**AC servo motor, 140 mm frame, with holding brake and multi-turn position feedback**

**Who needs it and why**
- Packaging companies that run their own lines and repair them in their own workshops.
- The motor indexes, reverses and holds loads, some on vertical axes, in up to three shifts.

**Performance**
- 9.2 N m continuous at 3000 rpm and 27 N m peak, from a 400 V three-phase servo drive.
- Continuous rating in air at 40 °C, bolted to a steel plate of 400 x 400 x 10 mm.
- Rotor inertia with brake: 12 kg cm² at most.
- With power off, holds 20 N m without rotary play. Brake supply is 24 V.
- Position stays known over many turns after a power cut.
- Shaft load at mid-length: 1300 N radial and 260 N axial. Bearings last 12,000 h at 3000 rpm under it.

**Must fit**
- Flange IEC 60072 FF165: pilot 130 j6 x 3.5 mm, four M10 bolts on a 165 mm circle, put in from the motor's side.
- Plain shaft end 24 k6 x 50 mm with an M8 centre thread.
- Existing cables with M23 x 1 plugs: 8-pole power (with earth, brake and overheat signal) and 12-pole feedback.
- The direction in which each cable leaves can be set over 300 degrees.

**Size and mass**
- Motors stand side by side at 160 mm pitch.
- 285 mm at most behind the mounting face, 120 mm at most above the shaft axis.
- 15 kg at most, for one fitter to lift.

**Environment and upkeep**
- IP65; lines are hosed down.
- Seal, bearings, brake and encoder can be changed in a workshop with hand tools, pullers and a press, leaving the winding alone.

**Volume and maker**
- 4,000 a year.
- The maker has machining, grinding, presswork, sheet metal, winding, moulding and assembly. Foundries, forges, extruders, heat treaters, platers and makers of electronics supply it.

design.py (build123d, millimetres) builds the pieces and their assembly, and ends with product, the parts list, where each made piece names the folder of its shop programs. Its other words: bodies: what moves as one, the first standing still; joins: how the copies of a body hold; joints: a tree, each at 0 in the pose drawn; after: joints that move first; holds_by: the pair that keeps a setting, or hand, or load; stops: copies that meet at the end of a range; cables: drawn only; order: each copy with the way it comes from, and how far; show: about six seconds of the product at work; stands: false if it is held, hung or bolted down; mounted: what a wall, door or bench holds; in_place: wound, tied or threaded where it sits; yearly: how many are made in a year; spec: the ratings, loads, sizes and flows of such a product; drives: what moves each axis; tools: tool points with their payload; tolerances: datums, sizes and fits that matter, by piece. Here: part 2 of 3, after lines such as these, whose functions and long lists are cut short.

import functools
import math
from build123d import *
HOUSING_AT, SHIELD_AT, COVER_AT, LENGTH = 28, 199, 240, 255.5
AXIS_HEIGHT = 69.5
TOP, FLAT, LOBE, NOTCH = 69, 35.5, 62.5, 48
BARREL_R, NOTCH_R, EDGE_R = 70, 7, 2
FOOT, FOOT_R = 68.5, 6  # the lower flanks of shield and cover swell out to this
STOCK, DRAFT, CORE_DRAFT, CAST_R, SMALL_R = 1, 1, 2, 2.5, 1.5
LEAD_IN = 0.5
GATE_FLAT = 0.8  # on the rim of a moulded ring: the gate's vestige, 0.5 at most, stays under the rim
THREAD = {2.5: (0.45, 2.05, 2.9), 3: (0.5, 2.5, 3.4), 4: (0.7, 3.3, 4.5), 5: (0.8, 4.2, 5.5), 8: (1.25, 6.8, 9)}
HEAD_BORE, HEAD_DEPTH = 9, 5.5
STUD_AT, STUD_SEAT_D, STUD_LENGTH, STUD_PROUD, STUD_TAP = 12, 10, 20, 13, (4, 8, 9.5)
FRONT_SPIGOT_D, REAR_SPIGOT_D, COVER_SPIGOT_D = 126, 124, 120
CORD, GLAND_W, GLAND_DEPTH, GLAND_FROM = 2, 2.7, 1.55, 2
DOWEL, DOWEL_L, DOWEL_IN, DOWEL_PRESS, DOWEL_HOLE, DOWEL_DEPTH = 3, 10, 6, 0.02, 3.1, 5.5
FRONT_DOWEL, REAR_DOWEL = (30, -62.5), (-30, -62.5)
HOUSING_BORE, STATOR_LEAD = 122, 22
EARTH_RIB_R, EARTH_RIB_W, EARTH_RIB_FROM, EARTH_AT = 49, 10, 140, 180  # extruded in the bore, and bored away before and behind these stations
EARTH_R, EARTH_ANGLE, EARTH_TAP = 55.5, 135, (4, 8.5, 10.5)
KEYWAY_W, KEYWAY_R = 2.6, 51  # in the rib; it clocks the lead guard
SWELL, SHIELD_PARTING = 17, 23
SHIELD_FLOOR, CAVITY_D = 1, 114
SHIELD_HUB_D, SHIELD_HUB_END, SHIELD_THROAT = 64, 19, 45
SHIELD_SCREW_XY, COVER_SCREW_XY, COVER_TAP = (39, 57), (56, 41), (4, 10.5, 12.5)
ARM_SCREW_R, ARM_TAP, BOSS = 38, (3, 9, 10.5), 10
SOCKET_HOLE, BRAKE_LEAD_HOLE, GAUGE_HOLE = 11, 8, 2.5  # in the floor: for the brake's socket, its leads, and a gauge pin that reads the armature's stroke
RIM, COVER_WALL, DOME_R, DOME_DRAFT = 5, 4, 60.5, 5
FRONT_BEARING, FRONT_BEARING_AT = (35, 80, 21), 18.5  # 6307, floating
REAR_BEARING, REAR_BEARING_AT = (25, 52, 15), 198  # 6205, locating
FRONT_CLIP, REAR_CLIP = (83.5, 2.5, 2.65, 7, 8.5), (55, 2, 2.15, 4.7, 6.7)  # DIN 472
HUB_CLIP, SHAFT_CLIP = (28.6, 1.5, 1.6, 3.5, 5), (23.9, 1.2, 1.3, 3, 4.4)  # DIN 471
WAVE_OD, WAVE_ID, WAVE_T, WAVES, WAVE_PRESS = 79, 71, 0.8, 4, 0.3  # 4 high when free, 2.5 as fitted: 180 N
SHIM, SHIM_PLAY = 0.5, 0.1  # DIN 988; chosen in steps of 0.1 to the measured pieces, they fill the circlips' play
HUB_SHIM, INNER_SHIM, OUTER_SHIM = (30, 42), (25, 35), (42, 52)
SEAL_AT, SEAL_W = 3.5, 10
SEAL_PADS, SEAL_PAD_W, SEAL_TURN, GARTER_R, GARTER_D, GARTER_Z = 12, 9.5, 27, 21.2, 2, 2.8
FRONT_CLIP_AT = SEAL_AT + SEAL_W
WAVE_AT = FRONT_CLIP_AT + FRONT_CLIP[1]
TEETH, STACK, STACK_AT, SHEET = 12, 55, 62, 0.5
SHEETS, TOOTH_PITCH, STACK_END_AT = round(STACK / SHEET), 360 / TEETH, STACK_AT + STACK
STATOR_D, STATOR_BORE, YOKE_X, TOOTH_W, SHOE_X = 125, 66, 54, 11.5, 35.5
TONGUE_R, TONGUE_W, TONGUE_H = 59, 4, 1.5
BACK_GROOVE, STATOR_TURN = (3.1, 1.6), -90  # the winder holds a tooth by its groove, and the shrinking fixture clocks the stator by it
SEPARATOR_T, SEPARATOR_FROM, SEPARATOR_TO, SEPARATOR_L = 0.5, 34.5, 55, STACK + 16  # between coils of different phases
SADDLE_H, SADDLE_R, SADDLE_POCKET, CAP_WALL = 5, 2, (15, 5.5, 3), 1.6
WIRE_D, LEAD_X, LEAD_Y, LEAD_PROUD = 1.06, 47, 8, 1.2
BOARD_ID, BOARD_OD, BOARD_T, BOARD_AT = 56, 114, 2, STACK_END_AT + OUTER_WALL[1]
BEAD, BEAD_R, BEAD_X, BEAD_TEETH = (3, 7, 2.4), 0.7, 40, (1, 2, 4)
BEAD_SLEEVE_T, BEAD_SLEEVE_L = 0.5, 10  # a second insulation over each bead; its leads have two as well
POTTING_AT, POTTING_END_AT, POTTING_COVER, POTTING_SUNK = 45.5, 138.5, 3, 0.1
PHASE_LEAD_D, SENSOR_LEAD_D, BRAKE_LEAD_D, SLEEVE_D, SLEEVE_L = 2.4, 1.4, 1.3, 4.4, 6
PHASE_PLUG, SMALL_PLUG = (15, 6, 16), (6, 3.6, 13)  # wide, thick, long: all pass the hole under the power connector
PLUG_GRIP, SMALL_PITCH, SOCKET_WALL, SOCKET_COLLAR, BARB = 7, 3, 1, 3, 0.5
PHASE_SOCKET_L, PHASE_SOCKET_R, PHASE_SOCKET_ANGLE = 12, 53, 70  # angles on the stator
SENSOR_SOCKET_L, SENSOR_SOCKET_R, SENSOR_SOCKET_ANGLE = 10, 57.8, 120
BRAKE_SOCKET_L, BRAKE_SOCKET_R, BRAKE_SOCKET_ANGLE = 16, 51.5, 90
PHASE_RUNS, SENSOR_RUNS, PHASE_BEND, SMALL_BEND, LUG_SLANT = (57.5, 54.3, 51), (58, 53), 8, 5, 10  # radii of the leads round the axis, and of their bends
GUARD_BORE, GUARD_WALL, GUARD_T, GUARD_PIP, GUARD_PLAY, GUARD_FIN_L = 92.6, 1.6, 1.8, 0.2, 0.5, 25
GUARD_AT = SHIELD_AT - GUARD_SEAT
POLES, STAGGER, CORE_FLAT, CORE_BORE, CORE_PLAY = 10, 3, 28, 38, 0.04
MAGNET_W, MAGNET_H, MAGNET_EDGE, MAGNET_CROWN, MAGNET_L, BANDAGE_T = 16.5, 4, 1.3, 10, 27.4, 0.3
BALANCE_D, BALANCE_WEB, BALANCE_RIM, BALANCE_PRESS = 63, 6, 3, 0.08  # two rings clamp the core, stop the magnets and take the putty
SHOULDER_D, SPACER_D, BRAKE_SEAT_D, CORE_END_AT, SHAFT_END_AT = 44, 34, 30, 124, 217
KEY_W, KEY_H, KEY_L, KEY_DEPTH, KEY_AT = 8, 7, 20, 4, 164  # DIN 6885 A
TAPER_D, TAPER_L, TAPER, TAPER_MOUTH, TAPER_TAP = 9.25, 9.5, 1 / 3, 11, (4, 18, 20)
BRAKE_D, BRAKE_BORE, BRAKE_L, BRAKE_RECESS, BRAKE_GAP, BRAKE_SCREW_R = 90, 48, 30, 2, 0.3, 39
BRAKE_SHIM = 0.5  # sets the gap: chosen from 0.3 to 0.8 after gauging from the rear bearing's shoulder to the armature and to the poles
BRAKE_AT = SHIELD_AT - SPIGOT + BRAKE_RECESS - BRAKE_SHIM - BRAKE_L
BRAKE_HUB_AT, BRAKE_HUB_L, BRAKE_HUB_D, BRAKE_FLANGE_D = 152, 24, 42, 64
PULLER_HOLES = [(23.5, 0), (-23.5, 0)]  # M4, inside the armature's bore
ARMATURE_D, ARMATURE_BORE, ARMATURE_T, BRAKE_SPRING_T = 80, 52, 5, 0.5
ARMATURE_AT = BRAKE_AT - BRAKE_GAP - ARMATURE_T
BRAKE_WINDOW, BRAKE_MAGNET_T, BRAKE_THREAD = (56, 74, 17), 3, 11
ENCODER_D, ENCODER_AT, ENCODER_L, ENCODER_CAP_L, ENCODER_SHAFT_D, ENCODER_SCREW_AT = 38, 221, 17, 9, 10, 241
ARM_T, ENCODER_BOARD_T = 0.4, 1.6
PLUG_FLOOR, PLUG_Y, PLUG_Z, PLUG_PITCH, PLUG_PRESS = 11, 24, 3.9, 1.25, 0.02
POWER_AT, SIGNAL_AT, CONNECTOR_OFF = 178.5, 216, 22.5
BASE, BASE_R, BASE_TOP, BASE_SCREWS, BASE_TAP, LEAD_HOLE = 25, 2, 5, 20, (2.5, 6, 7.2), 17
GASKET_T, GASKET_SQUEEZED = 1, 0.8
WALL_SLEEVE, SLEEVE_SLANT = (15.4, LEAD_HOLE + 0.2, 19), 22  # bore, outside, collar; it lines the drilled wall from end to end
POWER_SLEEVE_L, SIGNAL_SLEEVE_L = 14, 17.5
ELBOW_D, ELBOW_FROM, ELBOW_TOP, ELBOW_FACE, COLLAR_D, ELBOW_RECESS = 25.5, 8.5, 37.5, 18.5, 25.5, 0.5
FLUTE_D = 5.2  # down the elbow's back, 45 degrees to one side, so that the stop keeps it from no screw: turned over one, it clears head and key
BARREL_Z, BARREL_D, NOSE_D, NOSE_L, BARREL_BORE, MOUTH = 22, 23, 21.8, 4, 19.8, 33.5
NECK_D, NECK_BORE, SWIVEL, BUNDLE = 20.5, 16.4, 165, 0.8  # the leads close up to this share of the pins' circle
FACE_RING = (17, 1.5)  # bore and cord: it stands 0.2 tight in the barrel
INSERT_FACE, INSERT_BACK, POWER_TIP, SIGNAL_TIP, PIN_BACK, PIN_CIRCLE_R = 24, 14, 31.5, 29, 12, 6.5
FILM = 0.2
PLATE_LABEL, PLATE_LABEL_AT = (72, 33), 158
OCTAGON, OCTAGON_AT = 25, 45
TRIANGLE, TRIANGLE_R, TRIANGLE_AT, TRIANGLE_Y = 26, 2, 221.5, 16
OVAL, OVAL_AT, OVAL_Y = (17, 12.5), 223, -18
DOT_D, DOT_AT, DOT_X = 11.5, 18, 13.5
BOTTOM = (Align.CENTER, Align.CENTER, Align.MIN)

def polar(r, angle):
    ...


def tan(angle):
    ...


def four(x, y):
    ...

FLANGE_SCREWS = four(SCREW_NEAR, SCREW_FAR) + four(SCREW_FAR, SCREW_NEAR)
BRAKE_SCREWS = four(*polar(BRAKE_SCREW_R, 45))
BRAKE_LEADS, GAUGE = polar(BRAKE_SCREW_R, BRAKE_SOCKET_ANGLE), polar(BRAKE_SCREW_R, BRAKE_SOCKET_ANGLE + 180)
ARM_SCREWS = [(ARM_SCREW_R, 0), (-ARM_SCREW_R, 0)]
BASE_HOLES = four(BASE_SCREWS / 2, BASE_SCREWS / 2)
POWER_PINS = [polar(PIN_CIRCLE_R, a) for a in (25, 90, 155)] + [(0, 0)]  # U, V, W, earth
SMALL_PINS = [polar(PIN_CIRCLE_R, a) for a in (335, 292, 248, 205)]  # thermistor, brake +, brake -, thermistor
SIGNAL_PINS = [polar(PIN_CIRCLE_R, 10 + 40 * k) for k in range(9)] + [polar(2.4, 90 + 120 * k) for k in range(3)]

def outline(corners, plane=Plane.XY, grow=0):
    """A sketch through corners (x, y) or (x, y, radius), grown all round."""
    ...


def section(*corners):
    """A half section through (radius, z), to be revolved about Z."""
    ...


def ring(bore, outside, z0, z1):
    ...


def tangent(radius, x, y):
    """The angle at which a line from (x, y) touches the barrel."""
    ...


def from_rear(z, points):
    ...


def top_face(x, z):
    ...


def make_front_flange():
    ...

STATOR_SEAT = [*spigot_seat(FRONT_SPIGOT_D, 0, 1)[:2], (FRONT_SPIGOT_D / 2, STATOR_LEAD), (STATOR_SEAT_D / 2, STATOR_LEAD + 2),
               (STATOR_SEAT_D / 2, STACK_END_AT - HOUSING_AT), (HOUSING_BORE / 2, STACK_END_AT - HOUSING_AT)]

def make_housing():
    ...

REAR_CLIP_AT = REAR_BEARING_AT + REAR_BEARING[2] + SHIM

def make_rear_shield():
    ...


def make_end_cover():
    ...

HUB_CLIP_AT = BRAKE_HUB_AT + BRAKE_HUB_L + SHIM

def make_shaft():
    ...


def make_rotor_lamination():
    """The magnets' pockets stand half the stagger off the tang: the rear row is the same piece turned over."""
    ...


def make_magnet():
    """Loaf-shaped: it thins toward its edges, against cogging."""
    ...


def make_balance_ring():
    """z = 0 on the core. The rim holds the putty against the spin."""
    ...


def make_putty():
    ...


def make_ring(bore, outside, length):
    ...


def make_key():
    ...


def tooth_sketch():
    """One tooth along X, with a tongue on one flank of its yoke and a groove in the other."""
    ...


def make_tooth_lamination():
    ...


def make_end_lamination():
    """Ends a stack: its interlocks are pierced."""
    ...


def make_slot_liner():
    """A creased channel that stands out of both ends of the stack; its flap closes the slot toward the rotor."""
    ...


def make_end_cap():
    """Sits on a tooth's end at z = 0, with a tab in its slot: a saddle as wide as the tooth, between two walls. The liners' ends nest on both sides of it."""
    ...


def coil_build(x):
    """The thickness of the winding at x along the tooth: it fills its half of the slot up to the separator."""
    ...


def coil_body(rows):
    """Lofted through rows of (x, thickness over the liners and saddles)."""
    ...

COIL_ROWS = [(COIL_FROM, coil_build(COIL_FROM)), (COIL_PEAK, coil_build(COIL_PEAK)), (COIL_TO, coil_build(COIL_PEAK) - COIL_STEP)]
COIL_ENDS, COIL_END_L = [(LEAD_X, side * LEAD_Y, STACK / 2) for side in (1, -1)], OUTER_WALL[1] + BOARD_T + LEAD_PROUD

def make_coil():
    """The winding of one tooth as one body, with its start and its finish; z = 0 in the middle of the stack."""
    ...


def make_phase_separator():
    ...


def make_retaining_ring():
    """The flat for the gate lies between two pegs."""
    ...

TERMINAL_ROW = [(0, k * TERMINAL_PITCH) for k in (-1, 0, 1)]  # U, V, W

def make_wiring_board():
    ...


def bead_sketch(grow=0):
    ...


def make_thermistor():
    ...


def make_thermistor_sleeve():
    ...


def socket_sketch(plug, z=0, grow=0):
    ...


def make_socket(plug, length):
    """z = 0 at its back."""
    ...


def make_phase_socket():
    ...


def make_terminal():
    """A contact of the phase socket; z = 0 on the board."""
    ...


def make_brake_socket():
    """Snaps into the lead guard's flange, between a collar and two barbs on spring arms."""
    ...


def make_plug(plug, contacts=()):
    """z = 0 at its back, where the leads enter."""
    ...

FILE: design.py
def make_lead_guard():
    """Walls the leads off from brake and shaft. z = 0 on its seat in the housing, where the shield's spigot clamps it by the pips."""
    bore, rim, long = GUARD_BORE / 2, (REAR_SPIGOT_D - GUARD_PLAY) / 2, GUARD_AT - POTTING_END_AT - GUARD_PLAY
    lean = long * tan(DRAFT)
    with BuildPart() as guard:
        revolve(section((rim, 0), (rim - 0.05, GUARD_T), (bore + 0.02, GUARD_T, GUARD_WALL), (bore - lean, -long), (bore - lean + GUARD_WALL - LEAD_IN, -long),
                        (bore - lean + GUARD_WALL, 2 * LEAD_IN - long), (bore + GUARD_WALL, 0, LEAD_IN)), Axis.Z)
        with BuildSketch():
            with PolarLocations(bore + LEAD_IN, 1, EARTH_ANGLE):
                Rectangle(KEYWAY_R - bore - 2 * LEAD_IN + 0.2, KEYWAY_W - 0.2, align=(Align.MIN, Align.CENTER))
        extrude(amount=-GUARD_FIN_L, taper=DRAFT)
        with Locations((0, 0, GUARD_T)):
            with PolarLocations(rim - 2.5, 6, 30):
                Cone(1, 0.5, GUARD_PIP + 0.03, align=BOTTOM)
        split(bisect_by=Plane.YZ.offset(rim - GATE_FLAT), keep=Keep.BOTTOM)  # the flat for the gate, between two pips
        extrude(Rot(0, 0, BRAKE_SOCKET_ANGLE) * Pos(BRAKE_SOCKET_R, 0) * socket_sketch(SMALL_PLUG, grow=0.1), GUARD_T, mode=Mode.SUBTRACT)
    return guard.part


# ---------------------------------------------------------------- the stator's pieces in their places, and the resin round them

OVER = Rot(180, 0, 0)
STACK_MIDDLE_AT, BOARD_TOP_AT = STACK_AT + STACK / 2, BOARD_AT + BOARD_T
TOOTH_PLACES = [Rot(0, 0, k * TOOTH_PITCH) for k in range(TEETH)]
COIL_PLACES = [tooth * Pos(0, 0, STACK_MIDDLE_AT) for tooth in TOOTH_PLACES]
LINER_PLACES = [coil * side for coil in COIL_PLACES for side in (Pos(), OVER)]
STACK_ENDS = [Pos(0, 0, STACK_AT) * OVER, Pos(0, 0, STACK_END_AT)]
RING_PLACES = [end * Rot(0, 0, TOOTH_PITCH / 2) for end in STACK_ENDS]
CAP_PLACES = [tooth * end for tooth in TOOTH_PLACES for end in STACK_ENDS]
SEPARATOR_PLACES = [coil * Rot(0, 0, TOOTH_PITCH / 2) * Pos((SEPARATOR_FROM + SEPARATOR_TO) / 2, SEPARATOR_T / 2) * Rot(90, 0, 0) for coil in COIL_PLACES[1::2]]
BEAD_PLACES = [TOOTH_PLACES[k] * Pos(BEAD_X, 0, STACK_END_AT + SADDLE_H + coil_build(BEAD_X)) * Rot(0, -TOOTH_PITCH / 2, 0) * Pos(0, 0, BEAD[2] / 2 + BEAD_SLEEVE_T) for k in BEAD_TEETH]
PHASE_SOCKET = Rot(0, 0, PHASE_SOCKET_ANGLE) * Pos(PHASE_SOCKET_R, 0, BOARD_TOP_AT)
SENSOR_SOCKET = Rot(0, 0, SENSOR_SOCKET_ANGLE) * Pos(SENSOR_SOCKET_R, 0, BOARD_TOP_AT)
TERMINAL_PLACES = [PHASE_SOCKET * Pos(x, y) for x, y in TERMINAL_ROW]


def make_potting():
    """Cast under vacuum round a stepped mandrel, after the stator is shrunk in. It fills the slots, covers the board, and joins the end turns to the housing."""
    bore, yoke, lip, step = STATOR_BORE / 2 + POTTING_SUNK, TONGUE_R - TONGUE_W / 2 - LEAD_IN, BOARD_ID / 2 - POTTING_COVER, BOARD_AT - POTTING_COVER
    seat = [(r, HOUSING_AT + z) for r, z in STATOR_SEAT[2:4]]
    with BuildPart() as wound_tooth:
        with Locations(*COIL_ENDS):
            Cylinder(WIRE_D / 2, COIL_END_L, align=BOTTOM)
        add(coil_body(COIL_ROWS))
        extrude(Face(tooth_sketch().face().outer_wire()), STACK / 2, both=True)
        with Locations(Pos(), OVER):
            add(make_slot_liner())
            with Locations((0, 0, STACK / 2)):
                add(make_end_cap())
    with BuildPart() as bead:
        extrude(bead_sketch(BEAD_SLEEVE_T), BEAD_SLEEVE_L / 2, both=True)
    with BuildPart() as potting:
        revolve(section((bore, POTTING_AT), (seat[0][0], POTTING_AT), *seat, (seat[1][0], STACK_AT), (yoke, STACK_AT), (yoke, STACK_END_AT), (HOUSING_BORE / 2, STACK_END_AT),
                        (HOUSING_BORE / 2, POTTING_END_AT), (lip, POTTING_END_AT), (lip, step), (bore, step)), Axis.Z)
        revolve(ring(BOARD_ID, BOARD_OD, BOARD_AT, BOARD_TOP_AT), Axis.Z, mode=Mode.SUBTRACT)
        for place, plug in ((PHASE_SOCKET, PHASE_PLUG), (SENSOR_SOCKET, SMALL_PLUG)):
            extrude(place * socket_sketch(plug), POTTING_END_AT - BOARD_TOP_AT, mode=Mode.SUBTRACT)
        for piece, places in ((make_terminal(), TERMINAL_PLACES), (bead.part, BEAD_PLACES), (make_retaining_ring(), RING_PLACES), (make_phase_separator(), SEPARATOR_PLACES), (wound_tooth.part, COIL_PLACES)):
            with Locations(*places):
                add(piece, mode=Mode.SUBTRACT)
    return potting.part


# ---------------------------------------------------------------- bearings, rings and seals, bought

def make_inner_ring(bore, outside, width, rim):
    with BuildPart() as part:
        revolve(section((bore / 2, 0, 0.8), (rim / 2, 0), (rim / 2, width), (bore / 2, width, 0.8)), Axis.Z)
    return part.part


def make_outer_ring(bore, outside, width, rim):
    """With its balls and both steel shields."""
    r, lip, sunk = outside / 2, (outside + bore - rim) / 2, 0.5
    with BuildPart() as part:
        revolve(section((rim / 2 + 0.05, sunk), (lip, sunk), (lip, 0), (r, 0, 0.8), (r, width, 0.8), (lip, width), (lip, width - sunk), (rim / 2 + 0.05, width - sunk)), Axis.Z)
    return part.part


def make_shim(bore, outside):
    return make_ring(bore + SHIM_PLAY, outside - SHIM_PLAY, SHIM)


def make_circlip(clip, in_bore):
    groove, thick, _, back, lug = clip
    r, way = groove / 2, -1 if in_bore else 1
    with BuildPart() as part:
        with BuildSketch():
            with Locations((0, -way * back / 5)):
                free = Circle(r + way * back * 0.8, mode=Mode.PRIVATE)
            if in_bore:
                Circle(r)
            add(free, mode=Mode.SUBTRACT if in_bore else Mode.ADD)
            eyes = [polar(r + way * lug * 0.5, 90 + side * math.degrees(lug / r)) for side in (1, -1)]
            with Locations(*eyes):
                Circle(lug * 0.48)
                Circle(lug * 0.2, mode=Mode.SUBTRACT)
            if not in_bore:
                Circle(r, mode=Mode.SUBTRACT)
            Rectangle(lug * 0.8, groove, align=(Align.CENTER, Align.MIN), mode=Mode.SUBTRACT)
        extrude(amount=thick)
    return part.part


def make_wave_spring():
    """Drawn with its crests a little into the bearing that it presses."""
    swing = (FRONT_BEARING_AT - WAVE_AT + WAVE_PRESS - WAVE_T) / 2
    angles = [k * 360 / (8 * WAVES) for k in range(8 * WAVES)]
    rims = [Edge.make_spline([Vector(*polar(d / 2, a), swing * (1 - math.cos(math.radians(WAVES * a)))) for a in angles], periodic=True) for d in (WAVE_ID, WAVE_OD)]
    with BuildPart() as spring:
        add(Solid.extrude(Face.make_surface_from_curves(*rims), (0, 0, WAVE_T)))
    return spring.part


def make_o_ring(bore, cord):
    with BuildPart() as part:
        Torus((bore + cord) / 2, cord / 2)
    return part.part


def make_shaft_seal():
    shaft, outside, floor = FRONT_BEARING[0] / 2, FRONT_BEARING[1] / 2 + 0.1, SEAL_W - 1.8
    ribs = [point for r in (35.6 - 1.4 * k for k in range(8)) for point in ((r, floor), (r - 0.7, floor - 0.3))] + [(24.4, floor)]
    with BuildPart() as seal:
        revolve(section((outside - 0.6, 0), (outside, 0.8), (outside, SEAL_W - 0.5), (outside - 0.5, SEAL_W), (shaft + 3, SEAL_W), (shaft + 3, 6.5), (shaft - 0.2, 3.2), (shaft + 1.2, 1),
                        (GARTER_R - 0.7, 1), (GARTER_R - 0.7, 4.2), (GARTER_R + 1, 4.6), (GARTER_R + 2.6, floor), *reversed(ribs), (outside - 3.2, floor), (outside - 2.4, 0)), Axis.Z)
        with BuildSketch(Plane.XY.offset(floor + 0.2)):
            with PolarLocations(30, SEAL_PADS, SEAL_TURN):
                Rectangle(16, SEAL_PAD_W)
        extrude(amount=-1)
        with Locations((0, 0, GARTER_Z)):
            Torus(GARTER_R, GARTER_D / 2, mode=Mode.SUBTRACT)
    return seal.part


# ---------------------------------------------------------------- brake and encoder, bought

def make_brake_body():
    """Inner and outer pole, with the window for coil and magnet; z = 0 at the friction face."""
    inner, outer, deep = BRAKE_WINDOW
    with BuildPart() as body:
        revolve(section((BRAKE_BORE / 2, 0), (inner / 2, 0), (inner / 2, deep), (outer / 2, deep), (outer / 2, 0), (ARMATURE_D / 2 + 1, 0), (BRAKE_D / 2, 4),
                        (BRAKE_D / 2, BRAKE_L - LEAD_IN), (BRAKE_D / 2 - LEAD_IN, BRAKE_L), (BRAKE_BORE / 2, BRAKE_L)), Axis.Z)
        with Locations(*from_rear(BRAKE_L, BRAKE_SCREWS)):
            Hole(2.5, BRAKE_THREAD)
        with Locations(GAUGE):
            Hole(GAUGE_HOLE / 2)
    return body.part


SHIM_BORE, SHIM_D = BRAKE_BORE + 2, BRAKE_D - 1
SHIM_HOLES = [*[(place, THREAD[5][2]) for place in BRAKE_SCREWS], *[(place, BRAKE_LEAD_HOLE) for place in (BRAKE_LEADS, GAUGE)]]


def make_brake_shim():
    with BuildPart() as shim:
        with BuildSketch():
            Circle(SHIM_D / 2)
            for place, size in [((0, 0), SHIM_BORE), *SHIM_HOLES]:
                with Locations(place):
                    Circle(size / 2, mode=Mode.SUBTRACT)
        extrude(amount=BRAKE_SHIM)
    return shim.part


HUB_FLANGE_T = ARMATURE_AT - BRAKE_SPRING_T - BRAKE_HUB_AT


def make_brake_hub():
    bore, hub, flange = BRAKE_SEAT_D / 2, BRAKE_HUB_D / 2, HUB_FLANGE_T
    with BuildPart() as part:
        revolve(section((bore + LEAD_IN, 0), (hub, 0), (BRAKE_FLANGE_D / 2, 2), (BRAKE_FLANGE_D / 2, flange), (hub, flange), (hub, BRAKE_HUB_L), (bore, BRAKE_HUB_L), (bore, LEAD_IN)), Axis.Z)
        Box(KEY_W + 0.02, bore + KEY_H - KEY_DEPTH + 0.3, BRAKE_HUB_L, align=(Align.CENTER, Align.MIN, Align.MIN), mode=Mode.SUBTRACT)
        with Locations(*PULLER_HOLES):
            Hole(2)
    return part.part


def make_encoder_body():
    """A cup with the encoder's own bearings in its floor."""
    r, bore = ENCODER_D / 2, ENCODER_SHAFT_D / 2 + 0.03
    with BuildPart() as body:
        revolve(section((bore, 0), (r, 0), (r, ENCODER_L), (r - 1.5, ENCODER_L), (r - 1.5, ENCODER_L - 5), (bore, ENCODER_L - 5)), Axis.Z)
    return body.part


def make_encoder_shaft():
    """z = 0 at the end of the motor's shaft."""
    deep, r, bore, body = TAPER_L - 1.5, ENCODER_SHAFT_D / 2, 2.15, ENCODER_AT - SHAFT_END_AT
    disc, end = body + ENCODER_L - 5, ENCODER_SCREW_AT - SHAFT_END_AT
    with BuildPart() as shaft:
        revolve(section((bore, -deep), ((TAPER_D - deep * TAPER) / 2, -deep), (TAPER_D / 2, 0), (TAPER_D / 2, 1), (r + 2, 1), (r + 2, body - 0.05), (r, body - 0.05),
                        (r, disc + 0.05), (r + 3, disc + 0.05), (r + 3, disc + 2), (r, disc + 2), (r, end), (bore, end)), Axis.Z)
    return shaft.part


def make_encoder_board():
    """With its sensor below and its chips and the keyed socket above."""
    with BuildPart() as board:
        revolve(ring(ENCODER_SHAFT_D + 3, ENCODER_D - 2, 0, ENCODER_BOARD_T), Axis.Z)
        with Locations((0, -12, -1)):
            Box(6, 5, 1, align=BOTTOM)
        with Locations((11, -3, ENCODER_BOARD_T), (-11, -3, ENCODER_BOARD_T)):
            Box(6, 7, 1.2, align=BOTTOM)
        with Locations((0, 13, ENCODER_BOARD_T)):
            Box(13.5, 7, 4.6, align=BOTTOM)
        extrude(plug_sketch(), 6, dir=(0, 1, 0), mode=Mode.SUBTRACT)
    return board.part


def plug_sketch(grow=0):
    """The plug's section: two corners are cut, so that it goes in one way only."""
    return outline([(-5.7, PLUG_Z - 1.5), (5.7, PLUG_Z - 1.5), (5.7, PLUG_Z + 0.6), (4.8, PLUG_Z + 1.5), (-4.8, PLUG_Z + 1.5), (-5.7, PLUG_Z + 0.6)], Plane.XZ.offset(-PLUG_FLOOR), grow)


def make_encoder_plug():
    with BuildPart() as plug:
        extrude(plug_sketch(PLUG_PRESS), PLUG_Y - PLUG_FLOOR, dir=(0, 1, 0))
    return plug.part


def make_encoder_cap():
    r = ENCODER_D / 2
    with BuildPart() as cap:
        revolve(section((r - 1, 0), (r, 0), (r, ENCODER_CAP_L, 1), (4.5, ENCODER_CAP_L), (4.5, ENCODER_CAP_L - 1), (r - 1, ENCODER_CAP_L - 1)), Axis.Z)
        with Locations((0, r, ENCODER_BOARD_T)):
            Box(14.5, 8, 5, align=BOTTOM, mode=Mode.SUBTRACT)
    return cap.part


def make_torque_arm():
    """Spring steel; its slots let the encoder's zero be set. z = 0 on the shield's bosses."""
    rise, knee, end = ENCODER_AT - SHIELD_AT - SHIELD_HUB_END, ARM_SCREW_R - 8, ARM_SCREW_R + 4.5
    half = [(knee - rise, rise), (knee, ARM_T), (end, ARM_T), (end, 0), (knee - 0.2, 0), (knee - rise - 0.2, rise - ARM_T)]
    with BuildPart() as arm:
        extrude(outline(half + [(-x, z) for x, z in reversed(half)], Plane.XZ), 10, both=True)
        revolve(ring(ENCODER_SHAFT_D, ENCODER_D - 2, rise - ARM_T, rise), Axis.Z)
        Hole(8)
        with BuildSketch():
            for middle in (0, 180):
                SlotArc(Edge.make_circle(ARM_SCREW_R, start_angle=middle - 8, end_angle=middle + 8), THREAD[3][2] - 0.2)
        extrude(amount=ARM_T, mode=Mode.SUBTRACT)
    return arm.part


LUG_T, LUG_L, LUG_D, LOCK_WASHER_T = 0.8, 13, SLEEVE_D, 0.5


def make_earth_lug():
    with BuildPart() as lug:
        with BuildSketch():
            Circle(4)
            Rectangle(LUG_L, LUG_D - 0.4, align=(Align.MIN, Align.CENTER))
            Circle(2.15, mode=Mode.SUBTRACT)
        extrude(amount=LUG_T)
        with BuildSketch(Plane.YZ.offset(LUG_L)):
            with Locations((0, LUG_D / 2 + 0.1)):
                Circle(LUG_D / 2)
        extrude(amount=-6)
    return lug.part


# ---------------------------------------------------------------- connectors, bought: z = 0 on their seat, mouth toward -X

MOUTH_PLANE = Plane((0, 0, BARREL_Z), x_dir=(0, 1, 0), z_dir=(1, 0, 0))
STOP_FROM, STOP_TO, SWIVEL_SEAL_Z, SNAP_Z, SNAP_T = 1.6, 2.6, 3.7, 7, 0.8
FRICTION_Z, FRICTION_W, FRICTION_T, FRICTION_WAVES, FRICTION_PRESS = 4.7, 2, 0.2, 20, 0.1  # 50 N a wave hold the elbow with 2 N m
SWIVEL_BORE_R, FRICTION_R = NECK_D / 2 + 0.04, NECK_D / 2 - 0.5
STOP_ANGLE = -45  # in the base's corner that faces the other connector, where a cable's plug can't go anyway; the signal base is turned by 180
POWER_SWING, SIGNAL_SWING = ([middle - SWIVEL, middle + SWIVEL] for middle in (STOP_ANGLE, STOP_ANGLE + 180))


def stop_lug(middle, outside, z0, z1):
    """Takes half of the angle that the swivel does not reach."""
    half = (180 - SWIVEL) / 2
    with BuildPart() as lug:
        with BuildSketch(Plane.XY.offset(z0)):
            Polygon(polar(NECK_BORE / 2 + 0.2, middle - half), polar(outside / 2, middle - half), polar(outside / 2, middle + half), polar(NECK_BORE / 2 + 0.2, middle + half))
        extrude(amount=z1 - z0)
    return lug.part


def make_wall_sleeve(length):
    """Its collar is caught under the connector's base; its end is cut aslant, longer toward +Y."""
    bore, outside, collar = WALL_SLEEVE
    with BuildPart() as sleeve:
        revolve(ring(bore, outside, -2 * length, 0), Axis.Z)
        revolve(ring(bore, collar, 0, GASKET_SQUEEZED), Axis.Z)
        split(bisect_by=Plane((0, 0, -length), z_dir=(0, *polar(1, 90 - SLEEVE_SLANT))), keep=Keep.TOP)
    return sleeve.part


def make_connector_gasket():
    with BuildPart() as gasket:
        with BuildSketch():
            RectangleRounded(BASE, BASE, BASE_R)
            Circle(WALL_SLEEVE[2] / 2, mode=Mode.SUBTRACT)
            with Locations(*BASE_HOLES):
                Circle(THREAD[2.5][2] / 2, mode=Mode.SUBTRACT)
        extrude(amount=GASKET_T)
    return gasket.part


def make_connector_base():
    socket, collar, deck = SWIVEL_BORE_R, NECK_D / 2 + 1.3, BASE / 2 - 0.4
    with BuildPart() as base:
        with BuildSketch(Plane.XY.offset(GASKET_SQUEEZED)):
            RectangleRounded(BASE, BASE, BASE_R)
        extrude(amount=BASE_TOP - GASKET_SQUEEZED)
        chamfer(base.faces().sort_by(Axis.Z)[-1].edges(), 0.4)
        revolve(section((0, BASE_TOP), (deck, BASE_TOP), (deck, BASE_TOP + 1), (collar, BASE_TOP + 1.8), (collar, ELBOW_FROM - 0.04), (0, ELBOW_FROM - 0.04)), Axis.Z)
        revolve(section((0, 0), (NECK_BORE / 2, 0), (NECK_BORE / 2, STOP_FROM), (socket, STOP_FROM), (socket, SNAP_Z), (socket + 0.5, SNAP_Z), (socket + 0.5, SNAP_Z + SNAP_T + 0.04),
                        (socket, SNAP_Z + SNAP_T + 0.04), (socket, ELBOW_FROM - LEAD_IN), (socket + LEAD_IN, ELBOW_FROM), (0, ELBOW_FROM)), Axis.Z, mode=Mode.SUBTRACT)
        add(stop_lug(STOP_ANGLE, NECK_D + 1, STOP_FROM, STOP_TO - 0.1))
        with Locations(*from_rear(BASE_TOP, BASE_HOLES)):
            Hole(THREAD[2.5][2] / 2)
            Cylinder(FLUTE_D / 2 - 0.1, ELBOW_FROM, align=BOTTOM, mode=Mode.SUBTRACT)
    return base.part


def make_connector_elbow():
    """A round back that flows into the barrel's collar."""
    r, neck, high = ELBOW_D / 2, NECK_D / 2, ELBOW_TOP - ELBOW_FROM
    across = lambda x, w, z0, z1, low, up: outline([(-w / 2, z0, low), (w / 2, z0, low), (w / 2, z1, up), (-w / 2, z1, up)], Plane.YZ.offset(x))
    collar = (COLLAR_D - 0.2, BARREL_Z - COLLAR_D / 2, BARREL_Z + COLLAR_D / 2, COLLAR_D / 2 - 0.5, COLLAR_D / 2 - 0.5)
    grooves = [(0.75, SWIVEL_SEAL_Z - 0.7, 1.4), (neck - FRICTION_R, FRICTION_Z, FRICTION_W), (1, SNAP_Z, SNAP_T)]  # deep, from, wide
    with BuildPart() as elbow:
        loft([across(1.5 - ELBOW_FACE, *collar), across(-14.5, ELBOW_D - 0.1, ELBOW_FROM + 0.4, ELBOW_TOP - 1.7, 9, 8), across(-11, ELBOW_D - 0.1, ELBOW_FROM + 0.2, ELBOW_TOP - 0.9, 6, 5.5),
              across(-6, ELBOW_D - 0.1, ELBOW_FROM, ELBOW_TOP - 0.2, 3, 3.5), across(0, ELBOW_D, ELBOW_FROM, ELBOW_TOP, 1.5, 2.5)], ruled=True)
        revolve(outline([(0, ELBOW_FROM), (-r, ELBOW_FROM, 1.5), (-r, ELBOW_TOP, 2.5), (0, ELBOW_TOP)], Plane.YZ), Axis.Z, 180)
        with BuildSketch(MOUTH_PLANE.offset(-ELBOW_FACE)):
            Circle(COLLAR_D / 2 - 0.3)
        extrude(amount=2)
        # the pointed rib on its brow
        extrude(outline([(2 - ELBOW_FACE, 0), (-7, -2.5), (-7, 2.5)], Plane.XY.offset(ELBOW_TOP - 0.5)), -3)
        revolve(section((0, STOP_TO), (neck - 0.3, STOP_TO), (neck, STOP_TO + 0.3), *[p for deep, z, wide in grooves for p in ((neck, z), (neck - deep, z), (neck - deep, z + wide), (neck, z + wide))],
                        (neck, ELBOW_FROM), (neck + 0.9, ELBOW_FROM), (neck + 0.9, ELBOW_FROM + high / 4), (0, ELBOW_FROM + high / 4)), Axis.Z)
        add(stop_lug(180, NECK_D - 0.8, STOP_FROM + 0.1, STOP_TO))
        # the way for the leads, and the barrel's seat
        Cylinder(NECK_BORE / 2, BARREL_Z + 9, align=BOTTOM, mode=Mode.SUBTRACT)
        with BuildSketch(MOUTH_PLANE):
            Circle(8.8)
        extrude(amount=-ELBOW_FACE, mode=Mode.SUBTRACT)
        with BuildSketch(MOUTH_PLANE.offset(-PIN_BACK)):
            Circle(NOSE_D / 2)
        extrude(amount=-ELBOW_FACE, mode=Mode.SUBTRACT)
        # three notches in its crown, the arched recess of its back, and the flute
        with Locations((0, 0, ELBOW_TOP)):
            with PolarLocations(r, 3, -56, 168):
                Box(8, 3, 3.6, mode=Mode.SUBTRACT)
        with BuildPart(mode=Mode.SUBTRACT):
            extrude(outline([(1.5, ELBOW_FROM), (1.5, 27, 8), (r, 34), (r, ELBOW_FROM)], Plane.XZ), ELBOW_D, both=True)
            Cylinder(r - ELBOW_RECESS, ELBOW_TOP, align=BOTTOM, mode=Mode.SUBTRACT)
        with Locations(BASE_HOLES[0]):
            Hole(FLUTE_D / 2)
    return elbow.part


def make_friction_ring():
    """A split tolerance ring, drawn with its waves a little into the base that they press."""
    pitch = 360 / (FRICTION_WAVES + 1)
    with BuildPart() as part:
        revolve(ring(2 * FRICTION_R, 2 * (FRICTION_R + FRICTION_T), 0, FRICTION_W), Axis.Z, 360 - pitch)
        with BuildSketch(Plane.XY.offset(FRICTION_T)):
            with PolarLocations(FRICTION_R + FRICTION_T / 2, FRICTION_WAVES, pitch / 2, 360 - pitch):
                Trapezoid(2, SWIVEL_BORE_R + FRICTION_PRESS - FRICTION_R - FRICTION_T / 2, 35, rotation=-90, align=(Align.CENTER, Align.MIN))
        extrude(amount=FRICTION_W - 2 * FRICTION_T)
    return part.part


def make_snap_ring():
    with BuildPart() as part:
        revolve(ring(NECK_D - 1, NECK_D + 1, 0, SNAP_T), Axis.Z, 330)
    return part.part


def make_connector_barrel():
    """Along Z, with its mouth at -MOUTH; the M23 x 1 thread takes the nut of the cable's plug."""
    r, nose, bore, groove = BARREL_D / 2, NOSE_D / 2, BARREL_BORE / 2, -ELBOW_FACE - 1.8
    with BuildPart() as barrel:
        revolve(section((bore + 0.3, -MOUTH), (nose - 0.2, -MOUTH), (nose, 0.3 - MOUTH), (nose, NOSE_L - MOUTH), (r, NOSE_L + 0.6 - MOUTH), (r, groove - 0.4), (r - 0.4, groove), (r - 1, groove),
                        (r - 1, -ELBOW_FACE), (nose, -ELBOW_FACE), (nose, -PIN_BACK), (bore - 1, -PIN_BACK), (bore - 1, -INSERT_BACK), (bore, -INSERT_BACK), (bore, 0.5 - MOUTH)), Axis.Z)
    return barrel.part


def make_insert(pins, sleeve):
    with BuildPart() as insert:
        with Locations((0, 0, -INSERT_FACE)):
            Cylinder((BARREL_BORE + PLUG_PRESS) / 2, INSERT_FACE - INSERT_BACK, align=BOTTOM)
        if sleeve:
            revolve(ring(BARREL_BORE - 2, BARREL_BORE + PLUG_PRESS, 0.5 - MOUTH, -INSERT_FACE), Axis.Z)
            with Locations((0, BARREL_BORE / 2 - 1.2, 1.5 - MOUTH)):  # the key for the cable's plug
                Box(2.5, 1.2, MOUTH - INSERT_FACE - 1.5, align=BOTTOM)
        for d, places in pins:
            with Locations(*from_rear(-INSERT_BACK, places)):
                Hole((d - PLUG_PRESS) / 2, INSERT_FACE - INSERT_BACK)
    return insert.part


def make_pin(d, tip):
    """With its crimp barrel behind the insert."""
    with BuildPart() as pin:
        revolve(section((0, -tip), (d / 2, -tip, d * 0.45), (d / 2, -INSERT_BACK), (d / 2 + 0.4, -INSERT_BACK), (d / 2 + 0.4, -PIN_BACK), (0, -PIN_BACK)), Axis.Z)
    return pin.part

# ---------------------------------------------------------------- screws, nuts and pins, bought

def make_screw(d, length, head, high, key, crown=0):
    """A socket screw; a button head has a crown."""
    top = [(head / 2, high * 0.15), (head * 0.42, high * 0.62), (crown / 2, high)] if crown else [(head / 2, high * 0.9), (head * 0.45, high)]
    with BuildPart() as screw:
        revolve(section((0, -length), (d * 0.38, -length), (d / 2, d * 0.12 - length), (d / 2, 0), (head / 2, 0), *top, (0, high)), Axis.Z)
        with BuildSketch(Plane.XY.offset(high)):
            RegularPolygon(key / 2, 6, major_radius=False)
        extrude(amount=-high * 0.55, mode=Mode.SUBTRACT)
    return screw.part


def make_stud():
    with BuildPart() as stud:
        revolve(section((0, -STUD_LENGTH), (1.5, -STUD_LENGTH), (2, 0.5 - STUD_LENGTH), (2, -0.3), (1.7, 0), (0, 0)), Axis.Z)
        with BuildSketch():
            RegularPolygon(1, 6, major_radius=False)
        extrude(amount=-2.5, mode=Mode.SUBTRACT)
    return stud.part


NUT_H, WASHER_T = 3.2, 0.8


def make_nut():
    with BuildPart() as nut:
        with BuildSketch():
            RegularPolygon(3.5, 6, major_radius=False)
        extrude(amount=NUT_H)
        revolve(section((2, 0), (3.4, 0), (4.2, 0.5), (4.2, NUT_H - 0.5), (3.4, NUT_H), (2, NUT_H)), Axis.Z, mode=Mode.INTERSECT)
    return nut.part


def make_dowel():
    with BuildPart() as dowel:
        Cylinder(DOWEL / 2, DOWEL_L, align=BOTTOM)
        chamfer(dowel.edges().filter_by(GeomType.CIRCLE), 0.3)
    return dowel.part


# ---------------------------------------------------------------- labels

FLANK = tangent(BARREL_R, LOBE, NOTCH)


def make_rating_plate():
    """Laid round the barrel and on over both flanks; z = 0 on the barrel's crest."""
    tail = PLATE_LABEL[1] / 2 - math.radians(FLANK) * BARREL_R
    with BuildPart() as plate:
        with BuildSketch(Plane.YZ):
            with BuildLine():
                ends = []
                for r in (BARREL_R, BARREL_R + FILM):
                    y, z = polar(r, 90 - FLANK)
                    dy, dz = polar(tail, -FLANK)
                    ThreePointArc((-y, z - BARREL_R), (0, r - BARREL_R), (y, z - BARREL_R))
                    ends.append((y + dy, z + dz - BARREL_R))
                    for side in (1, -1):
                        Line((side * y, z - BARREL_R), (side * (y + dy), z + dz - BARREL_R))
                for side in (1, -1):
                    Line(*[(side * y, z) for y, z in ends])
            make_face()
        extrude(amount=PLATE_LABEL[0] / 2, both=True)
    return plate.part


def make_hammer_label():
    with BuildPart() as label:
        with BuildSketch() as sketch:
            RegularPolygon(OCTAGON / 2, 8, major_radius=False, rotation=22.5)
            fillet(sketch.vertices(), 1)
        extrude(amount=FILM)
    return label.part


def make_heat_label():
    with BuildPart() as label:
        extrude(outline([(*polar(TRIANGLE / math.sqrt(3), a), TRIANGLE_R) for a in (90, 210, 330)]), FILM)
    return label.part


def make_test_label():
    with BuildPart() as label:
        with BuildSketch():
            Ellipse(OVAL[0] / 2, OVAL[1] / 2)
        extrude(amount=FILM)
    return label.part


def make_earth_label():
    with BuildPart() as label:
        Cylinder(DOT_D / 2, FILM, align=BOTTOM)
    return label.part


# ---------------------------------------------------------------- places

MOTOR = Plane((0, 0, AXIS_HEIGHT), x_dir=(0, 1, 0), z_dir=(1, 0, 0)).location
POWER, SIGNAL = Pos(POWER_AT, CONNECTOR_OFF, AXIS_HEIGHT + TOP), Pos(SIGNAL_AT, -CONNECTOR_OFF, AXIS_HEIGHT + TOP)
CONNECTORS = (POWER, SIGNAL)
IN_BARREL = MOUTH_PLANE.location


def at(z, x=0, y=0, turn=0):
    """A place on the motor's axis at station z, or beside it."""
    return MOTOR * Rot(0, 0, turn) * Pos(x, y, z)


def on_shield_flank(angle, y, z):
    """A label's place on the near flank that leaves the barrel at this angle."""
    r = BARREL_R + SHIELD_PARTING * tan(DRAFT)
    along = (y - polar(r, angle)[1]) / math.cos(math.radians(angle))
    return MOTOR * Rot(0, 0, -angle) * Plane((-r, along, z), x_dir=(0, 0, 1), z_dir=(-1, 0, 0)).location


STATOR = at(0, turn=STATOR_TURN)
BRAKE_SOCKET_PLACE = at(GUARD_AT - SOCKET_COLLAR, BRAKE_SOCKET_R, turn=BRAKE_SOCKET_ANGLE)
PHASE_PLUG_PLACE, SENSOR_PLUG_PLACE, BRAKE_PLUG_PLACE = (socket * Pos(0, 0, length + PLUG_GRIP) for socket, length in (
    (STATOR * PHASE_SOCKET, PHASE_SOCKET_L), (STATOR * SENSOR_SOCKET, SENSOR_SOCKET_L), (BRAKE_SOCKET_PLACE, BRAKE_SOCKET_L)))
LUG_PLACE = at(EARTH_AT, EARTH_R, turn=EARTH_ANGLE) * Rot(0, 0, -90 - LUG_SLANT)
LUG_END = LUG_PLACE * Plane((LUG_L, 0, LUG_D / 2 + 0.1), x_dir=(0, 1, 0), z_dir=(1, 0, 0)).location
MAGNET_ROWS = [(STACK_AT, 90 + STAGGER / 2), (STACK_END_AT - MAGNET_L, 90 - STAGGER / 2)]
STUD_PLACE = MOTOR * top_face(0, STUD_AT).location
ENCODER_BOARD_AT = ENCODER_AT + ENCODER_L
GLAND_MIDDLE = GLAND_FROM + GLAND_W / 2

if __name__ == "__main__":
    tooth_lamination, end_lamination, rotor_lamination = make_tooth_lamination(), make_end_lamination(), make_rotor_lamination()
    liner, cap, coil, separator, retaining_ring = make_slot_liner(), make_end_cap(), make_coil(), make_phase_separator(), make_retaining_ring()
    bead, bead_sleeve, terminal, small_plug = make_thermistor(), make_thermistor_sleeve(), make_terminal(), make_plug(SMALL_PLUG)
    magnet, balance_ring, putty, (window_in, window_out, window_deep) = make_magnet(), make_balance_ring(), make_putty(), BRAKE_WINDOW
    gasket, base, elbow, barrel = make_connector_gasket(), make_connector_base(), make_connector_elbow(), make_connector_barrel()
    swivel_seal, friction_ring, snap_ring, barrel_ring = make_o_ring(NECK_D - 1.7, 1), make_friction_ring(), make_snap_ring(), make_o_ring(BARREL_D - 2, 1.5)
    thick_pin, thin_pin, dowel, nut, washer = make_pin(2, POWER_TIP), make_pin(1, SIGNAL_TIP), make_dowel(), make_nut(), make_ring(4.3, 9, WASHER_T)
    flange_screw, shield_screw, brake_screw = make_screw(5, 35, 8.5, 5, 4), make_screw(5, 45, 8.5, 5, 4), make_screw(5, 16, 8.5, 5, 4)
    cover_screw, arm_screw, base_screw = make_screw(4, 14, 7.6, 2.2, 2.5, 3.4), make_screw(3, 8, 5.7, 1.65, 2, 2.7), make_screw(2.5, 10, 4.5, 2.5, 2)
    assembly = Compound(children=[
        at(0) * make_front_flange(),  # Front flange-1
        at(HOUSING_AT) * make_housing(),  # Housing-1
        at(SHIELD_AT) * make_rear_shield(),  # Rear shield-1
        at(COVER_AT) * make_end_cover(),  # End cover-1
        at(0) * make_shaft(),  # Shaft-1
        *[STATOR * tooth * Pos(0, 0, STACK_AT + k * SHEET) * tooth_lamination for tooth in TOOTH_PLACES for k in range(SHEETS - 1)],  # Tooth lamination
        *[STATOR * tooth * Pos(0, 0, STACK_END_AT - SHEET) * end_lamination for tooth in TOOTH_PLACES],  # End lamination
        *[STATOR * place * liner for place in LINER_PLACES],  # Slot liner
        *[STATOR * place * cap for place in CAP_PLACES],  # End cap
        *[STATOR * place * coil for place in COIL_PLACES],  # Coil
        *[STATOR * place * separator for place in SEPARATOR_PLACES],  # Phase separator
        *[STATOR * place * retaining_ring for place in RING_PLACES],  # Retaining ring
        *[STATOR * place * bead for place in BEAD_PLACES],  # Thermistor
        *[STATOR * place * bead_sleeve for place in BEAD_PLACES],  # Thermistor sleeve
        STATOR * Pos(0, 0, BOARD_AT) * make_wiring_board(),  # Wiring board-1
        STATOR * PHASE_SOCKET * make_phase_socket(),  # Phase socket-1
        *[STATOR * place * terminal for place in TERMINAL_PLACES],  # Phase terminal
        STATOR * SENSOR_SOCKET * make_socket(SMALL_PLUG, SENSOR_SOCKET_L),  # Thermistor socket-1
        STATOR * make_potting(),  # Potting-1
        PHASE_PLUG_PLACE * make_plug(PHASE_PLUG, TERMINAL_ROW),  # Phase plug-1
        SENSOR_PLUG_PLACE * small_plug,  # Thermistor plug-1
        BRAKE_SOCKET_PLACE * make_brake_socket(),  # Brake socket-1
        BRAKE_PLUG_PLACE * small_plug,  # Brake plug-1
        at(GUARD_AT) * make_lead_guard(),  # Lead guard-1
        *[place * rotor_lamination for place in [at(STACK_AT + k * SHEET) if k < SHEETS // 2 else at(STACK_AT + (k + 1) * SHEET) * Rot(0, 180, 0) for k in range(SHEETS)]],  # Rotor lamination
        *[at(z, CORE_FLAT, turn=first + k * 360 / POLES) * magnet for z, first in MAGNET_ROWS for k in range(POLES)],  # Magnet
        *[MOTOR * end * balance_ring for end in STACK_ENDS],  # Balance ring
        *[MOTOR * end * Pos(0, 0, BALANCE_WEB) * putty for end in STACK_ENDS],  # Balance putty
        at(STACK_AT) * make_ring(2 * (CORE_FLAT + MAGNET_H), 2 * (CORE_FLAT + MAGNET_H + BANDAGE_T), STACK),  # Bandage-1
        at(FRONT_BEARING_AT) * make_inner_ring(*FRONT_BEARING, 49.5),  # Front bearing inner-1
        at(FRONT_BEARING_AT) * make_outer_ring(*FRONT_BEARING, 49.5),  # Front bearing outer-1
        at(REAR_BEARING_AT) * make_inner_ring(*REAR_BEARING, 33.6),  # Rear bearing inner-1
        at(REAR_BEARING_AT) * make_outer_ring(*REAR_BEARING, 33.6),  # Rear bearing outer-1
        at(FRONT_CLIP_AT) * make_circlip(FRONT_CLIP, True),  # Front circlip-1
        at(REAR_CLIP_AT) * make_circlip(REAR_CLIP, True),  # Rear circlip-1
        at(HUB_CLIP_AT) * make_circlip(HUB_CLIP, False),  # Hub circlip-1
        at(REAR_CLIP_AT) * make_circlip(SHAFT_CLIP, False),  # Shaft circlip-1
        at(HUB_CLIP_AT - SHIM) * make_shim(*HUB_SHIM),  # Hub shim-1
        at(REAR_CLIP_AT - SHIM) * make_shim(*INNER_SHIM),  # Inner shim-1
        at(REAR_CLIP_AT - SHIM) * make_shim(*OUTER_SHIM),  # Outer shim-1
        at(WAVE_AT, turn=45) * make_wave_spring(),  # Wave spring-1
        at(SEAL_AT) * make_shaft_seal(),  # Shaft seal-1
        at(SEAL_AT + GARTER_Z) * make_o_ring(2 * GARTER_R - GARTER_D, GARTER_D),  # Seal garter-1
        at(HOUSING_AT + GLAND_MIDDLE) * make_o_ring(FRONT_SPIGOT_D - 3.5, CORD),  # Front O-ring-1
        at(SHIELD_AT - GLAND_MIDDLE) * make_o_ring(REAR_SPIGOT_D - 3.5, CORD),  # Rear O-ring-1
        at(COVER_AT - GLAND_MIDDLE) * make_o_ring(COVER_SPIGOT_D - 3.5, CORD),  # Cover O-ring-1
        at(KEY_AT, y=BRAKE_SEAT_D / 2 - KEY_DEPTH) * make_key(),  # Brake key-1
        at(BRAKE_HUB_AT) * make_brake_hub(),  # Brake hub-1
        at(ARMATURE_AT - BRAKE_SPRING_T) * make_ring(ARMATURE_BORE, ARMATURE_D - 4, BRAKE_SPRING_T),  # Brake diaphragm-1
        at(ARMATURE_AT) * make_ring(ARMATURE_BORE, ARMATURE_D, ARMATURE_T),  # Brake armature-1
        at(BRAKE_AT) * make_brake_body(),  # Brake body-1
        at(BRAKE_AT + LEAD_IN) * make_ring(window_in, window_out, window_deep - BRAKE_MAGNET_T - LEAD_IN),  # Brake coil-1
        at(BRAKE_AT + window_deep - BRAKE_MAGNET_T) * make_ring(window_in, window_out, BRAKE_MAGNET_T),  # Brake magnet-1
        at(BRAKE_AT + BRAKE_L) * make_brake_shim(),  # Brake shim-1
        at(SHAFT_END_AT) * make_encoder_shaft(),  # Encoder shaft-1
        at(ENCODER_BOARD_AT - 3) * make_ring(ENCODER_SHAFT_D, ENCODER_D - 6, 1),  # Encoder disc-1
        at(ENCODER_AT) * make_encoder_body(),  # Encoder body-1
        at(ENCODER_BOARD_AT) * make_encoder_board(),  # Encoder board-1
        at(ENCODER_BOARD_AT) * make_encoder_cap(),  # Encoder cap-1
        at(SHIELD_AT + SHIELD_HUB_END) * make_torque_arm(),  # Encoder torque arm-1
        at(ENCODER_BOARD_AT) * make_encoder_plug(),  # Encoder plug-1
        LUG_PLACE * make_earth_lug(),  # Earth lug-1
        LUG_END * make_ring(PHASE_LEAD_D, SLEEVE_D, SLEEVE_L),  # Lead sleeve-1
        POWER * make_wall_sleeve(POWER_SLEEVE_L),  # Wall sleeve-1
        SIGNAL * Rot(0, 0, 180) * make_wall_sleeve(SIGNAL_SLEEVE_L),  # Long wall sleeve-1
        *[place * gasket for place in CONNECTORS],  # Connector gasket
        *[place * base for place in (POWER, SIGNAL * Rot(0, 0, 180))],  # Connector base
        POWER * elbow,  # Power elbow-1
        POWER * IN_BARREL * barrel,  # Power barrel-1
        POWER * IN_BARREL * make_insert([(2, POWER_PINS), (1, SMALL_PINS)], True),  # Power insert-1
        *[POWER * IN_BARREL * Pos(x, y) * thick_pin for x, y in POWER_PINS],  # Power pin
        *[POWER * IN_BARREL * Pos(x, y) * thin_pin for x, y in SMALL_PINS],  # Auxiliary pin
        POWER * IN_BARREL * Pos(0, 0, -ELBOW_FACE - 0.9) * barrel_ring,  # Power barrel ring-1
        SIGNAL * elbow,  # Signal elbow-1
        SIGNAL * IN_BARREL * barrel,  # Signal barrel-1
        SIGNAL * IN_BARREL * make_insert([(1, SIGNAL_PINS)], False),  # Signal insert-1
        *[SIGNAL * IN_BARREL * Pos(x, y) * thin_pin for x, y in SIGNAL_PINS],  # Signal pin
        SIGNAL * IN_BARREL * Pos(0, 0, -ELBOW_FACE - 0.9) * barrel_ring,  # Signal barrel ring-1
        SIGNAL * IN_BARREL * Pos(0, 0, -INSERT_FACE - FACE_RING[1] / 2) * make_o_ring(*FACE_RING),  # Signal face ring-1
        *[place * Pos(0, 0, SWIVEL_SEAL_Z) * swivel_seal for place in CONNECTORS],  # Swivel O-ring
        *[place * Pos(0, 0, FRICTION_Z) * friction_ring for place in CONNECTORS],  # Swivel friction ring
        *[place * Pos(0, 0, SNAP_Z) * snap_ring for place in CONNECTORS],  # Swivel snap ring
        *[place * Pos(x, y, BASE_TOP) * base_screw for place in CONNECTORS for x, y in BASE_HOLES],  # Connector screw
        *[at(HEAD_DEPTH, x, y) * OVER * flange_screw for x, y in FLANGE_SCREWS],  # Flange screw
        *[at(COVER_AT - HEAD_DEPTH, x, y) * shield_screw for x, y in four(*SHIELD_SCREW_XY)],  # Shield screw
        *[at(COVER_AT + RIM, x, y) * cover_screw for x, y in four(*COVER_SCREW_XY)],  # Cover screw
        *[at(SHIELD_AT + SHIELD_FLOOR - LEAD_IN, x, y) * brake_screw for x, y in BRAKE_SCREWS],  # Brake screw
        *[at(SHIELD_AT + SHIELD_HUB_END + ARM_T, x, y) * arm_screw for x, y in ARM_SCREWS],  # Arm screw
        at(ENCODER_SCREW_AT) * make_screw(4, 40, 7, 4, 3),  # Encoder screw-1
        LUG_PLACE * Pos(0, 0, LUG_T) * make_ring(4.3, 8, LOCK_WASHER_T),  # Lock washer-1
        LUG_PLACE * Pos(0, 0, LUG_T + LOCK_WASHER_T) * make_screw(4, 8, 7, 4, 3),  # Earth screw-1
        *[place * dowel for place in (at(HOUSING_AT + DOWEL_IN - DOWEL_L, *FRONT_DOWEL), at(SHIELD_AT - DOWEL_IN, *REAR_DOWEL))],  # Dowel
        STUD_PLACE * Pos(0, 0, STUD_PROUD) * make_stud(),  # Earth stud-1
        *[STUD_PLACE * Pos(0, 0, z) * nut for z in (0, NUT_H + 2 * WASHER_T)],  # Earth nut
        *[STUD_PLACE * Pos(0, 0, z) * washer for z in (NUT_H, NUT_H + WASHER_T)],  # Earth washer
        Pos(PLATE_LABEL_AT, -BARREL_R, AXIS_HEIGHT) * Rot(90, 0, 0) * make_rating_plate(),  # Rating plate-1
        Pos(OCTAGON_AT, 0, AXIS_HEIGHT + TOP) * make_hammer_label(),  # Hammer label-1
        on_shield_flank(FLANK, TRIANGLE_Y, TRIANGLE_AT) * make_heat_label(),  # Heat label-1
        on_shield_flank(-tangent(BARREL_R, FOOT, NOTCH), OVAL_Y, OVAL_AT) * make_test_label(),  # Test label-1
        Pos(DOT_AT, DOT_X, AXIS_HEIGHT + TOP + (HOUSING_AT - DOT_AT) * tan(DRAFT)) * Rot(0, DRAFT, 0) * make_earth_label(),  # Earth label-1
    ])


# ---------------------------------------------------------------- leads

def lead(d, finish, *points):
    return {"d": d, "finish": finish, "through": [[body, [round(v, 2) for v in p], [round(v, 3) for v in way]] for body, p, way in points]}


def inside(x, y, z, way):
    """A point of a lead in the body, with its heading, both as on the pieces on the axis."""
    return "frame", (z, x, y + AXIS_HEIGHT), (way[2], way[0], way[1])


def round_about(r, angle, z, out=0, on=0, back=0):
    """The same by radius and angle, heading outward, onward round the axis, and to the rear."""
    c, s = polar(1, angle)
    return inside(r * c, r * s, z, (out * c - on * s, out * s + on * c, back))


def entering(place, y=0, z=0, way=-1):
    """A point of a lead on a plug, socket or lug, heading along its Z or against it."""
    return "frame", (place * Pos(0, y, z)).position, place.z_axis.direction * way


def from_pin(body, place, pin, down_to):
    """From a contact round the elbow's bend and down through the body's wall."""
    (x, y, z), (side, up) = place.position, pin
    across = x + BUNDLE * up, y + BUNDLE * side
    return [(body, (x - PIN_BACK, y + side, z + BARREL_Z + up), (1, 0, 0)), (body, (*across, z + BARREL_Z - PIN_BACK), (0, 0, -1)), ("frame", (*across, AXIS_HEIGHT + down_to), (0, 0, -1))]


def onto_circle(pin, r, bend, way):
    """From a power contact down into the room round the guard, and on round the axis at radius r; also the angle and station that it reaches."""
    x, z = CONNECTOR_OFF + BUNDLE * pin[0] - way * bend, POWER_AT + BUNDLE * pin[1]
    y = math.sqrt((r + bend) ** 2 - x * x)
    angle = math.degrees(math.atan2(y, x))
    return [*from_pin("power elbow", POWER, pin, y), round_about(r, angle, z, on=way)], angle, z


def plugged_lead(d, finish, pin, r, bend, plug, y):
    """Round the guard and then forward to its plug: the corner is the slack that the elbow draws on as it turns."""
    points, start, z = onto_circle(pin, r, bend, -1)
    _, side, high = (plug * Pos(0, y)).position
    end = math.degrees(math.atan2(high - AXIS_HEIGHT, side))
    corner = end + math.degrees(bend / r)
    return lead(d, finish, *points, *[round_about(r, angle, z, on=-1) for angle in ((start + corner) / 2, corner)], round_about(r, end, z - bend, back=-1), entering(plug, y))


def earth_lead():
    points, _, _ = onto_circle(POWER_PINS[3], EARTH_R, PHASE_BEND, 1)
    return lead(PHASE_LEAD_D, "#9acd32 plastic", *points, entering(LUG_END, z=SLEEVE_L), entering(LUG_END))


def brake_supply(pin, y, finish):
    """Forward and back in a loop, so that the socket can be snapped in while the guard is still drawn out."""
    x, z, r = CONNECTOR_OFF + BUNDLE * pin[0], POWER_AT + BUNDLE * pin[1], (BRAKE_SOCKET_R + EARTH_R) / 2
    high = math.sqrt(r * r - x * x)
    start, end = math.degrees(math.atan2(high, x)), BRAKE_SOCKET_ANGLE + math.degrees(y / r)
    return lead(BRAKE_LEAD_D, finish, *from_pin("power elbow", POWER, pin, high + SMALL_BEND), *[inside(x, high, station, (0, 0, -1)) for station in (z - SMALL_BEND, BRAKE_AT)],
                round_about(r, (start + end) / 2, BRAKE_AT - r * math.radians(end - start) / 2, on=1), round_about(r, end, BRAKE_AT, back=1), entering(BRAKE_SOCKET_PLACE, y, way=1))


def brake_lead(y, finish):
    """From the plug in the encoder's room, through the shield's floor, to the brake's back."""
    plug, bend = entering(BRAKE_PLUG_PLACE, y, way=1), (BRAKE_SOCKET_R - BRAKE_SCREW_R) / 2
    station, x, _ = plug[1]
    return lead(BRAKE_LEAD_D, finish, plug, inside(x, BRAKE_SCREW_R + bend, station + bend, (0, -1, 0)), *[inside(x, BRAKE_SCREW_R, z, (0, 0, -1)) for z in (station, BRAKE_AT + BRAKE_L)])


BEAD_RUN_AT, BEAD_RUN_R = BEAD_PLACES[0].position.Z + LEAD_IN, (BOARD_OD + HOUSING_BORE) / 4


def bead_end(bead, side, way):
    end = STATOR * BEAD_PLACES[bead] * Pos(0, side * BEAD[1] / 2)
    return "frame", end.position, end.y_axis.direction * way


def bead_lead(bead, side):
    """In the resin: out between two end caps, along the housing's bore, and past the board's rim into the socket."""
    bend, gap = SMALL_BEND, STATOR_TURN + (BEAD_TEETH[bead] + side / 2) * TOOTH_PITCH
    socket, turn = STATOR_TURN + SENSOR_SOCKET_ANGLE + side * math.degrees(SMALL_PITCH / 2 / BEAD_RUN_R), side * math.degrees(bend / BEAD_RUN_R)
    steps = math.ceil(abs(gap - socket) / TOOTH_PITCH)
    run = [round_about(BEAD_RUN_R, gap - turn + (socket - gap + 2 * turn) * k / steps, BEAD_RUN_AT, on=-side) for k in range(steps + 1)]
    return lead(SENSOR_LEAD_D, "white plastic", bead_end(bead, side, side), *[round_about(r, gap, BEAD_RUN_AT, out=1) for r in (LEAD_X + 1, BEAD_RUN_R - bend)], *run,
                *[round_about(BEAD_RUN_R, socket, z, back=1) for z in (BEAD_RUN_AT + bend, BOARD_TOP_AT)])


def encoder_lead(pin, way, finish):
    x, z = (way - 3.5) * PLUG_PITCH, ENCODER_BOARD_AT + PLUG_Z
    return lead(0.9, finish, *from_pin("signal elbow", SIGNAL, pin, 50), inside((x - CONNECTOR_OFF + pin[0]) / 2, 37 + pin[1] / 2, (z + SIGNAL_AT + pin[1]) / 2, (0.62, -0.25, 0.74)),
                inside(x, PLUG_Y, z, (0, -1, 0)))
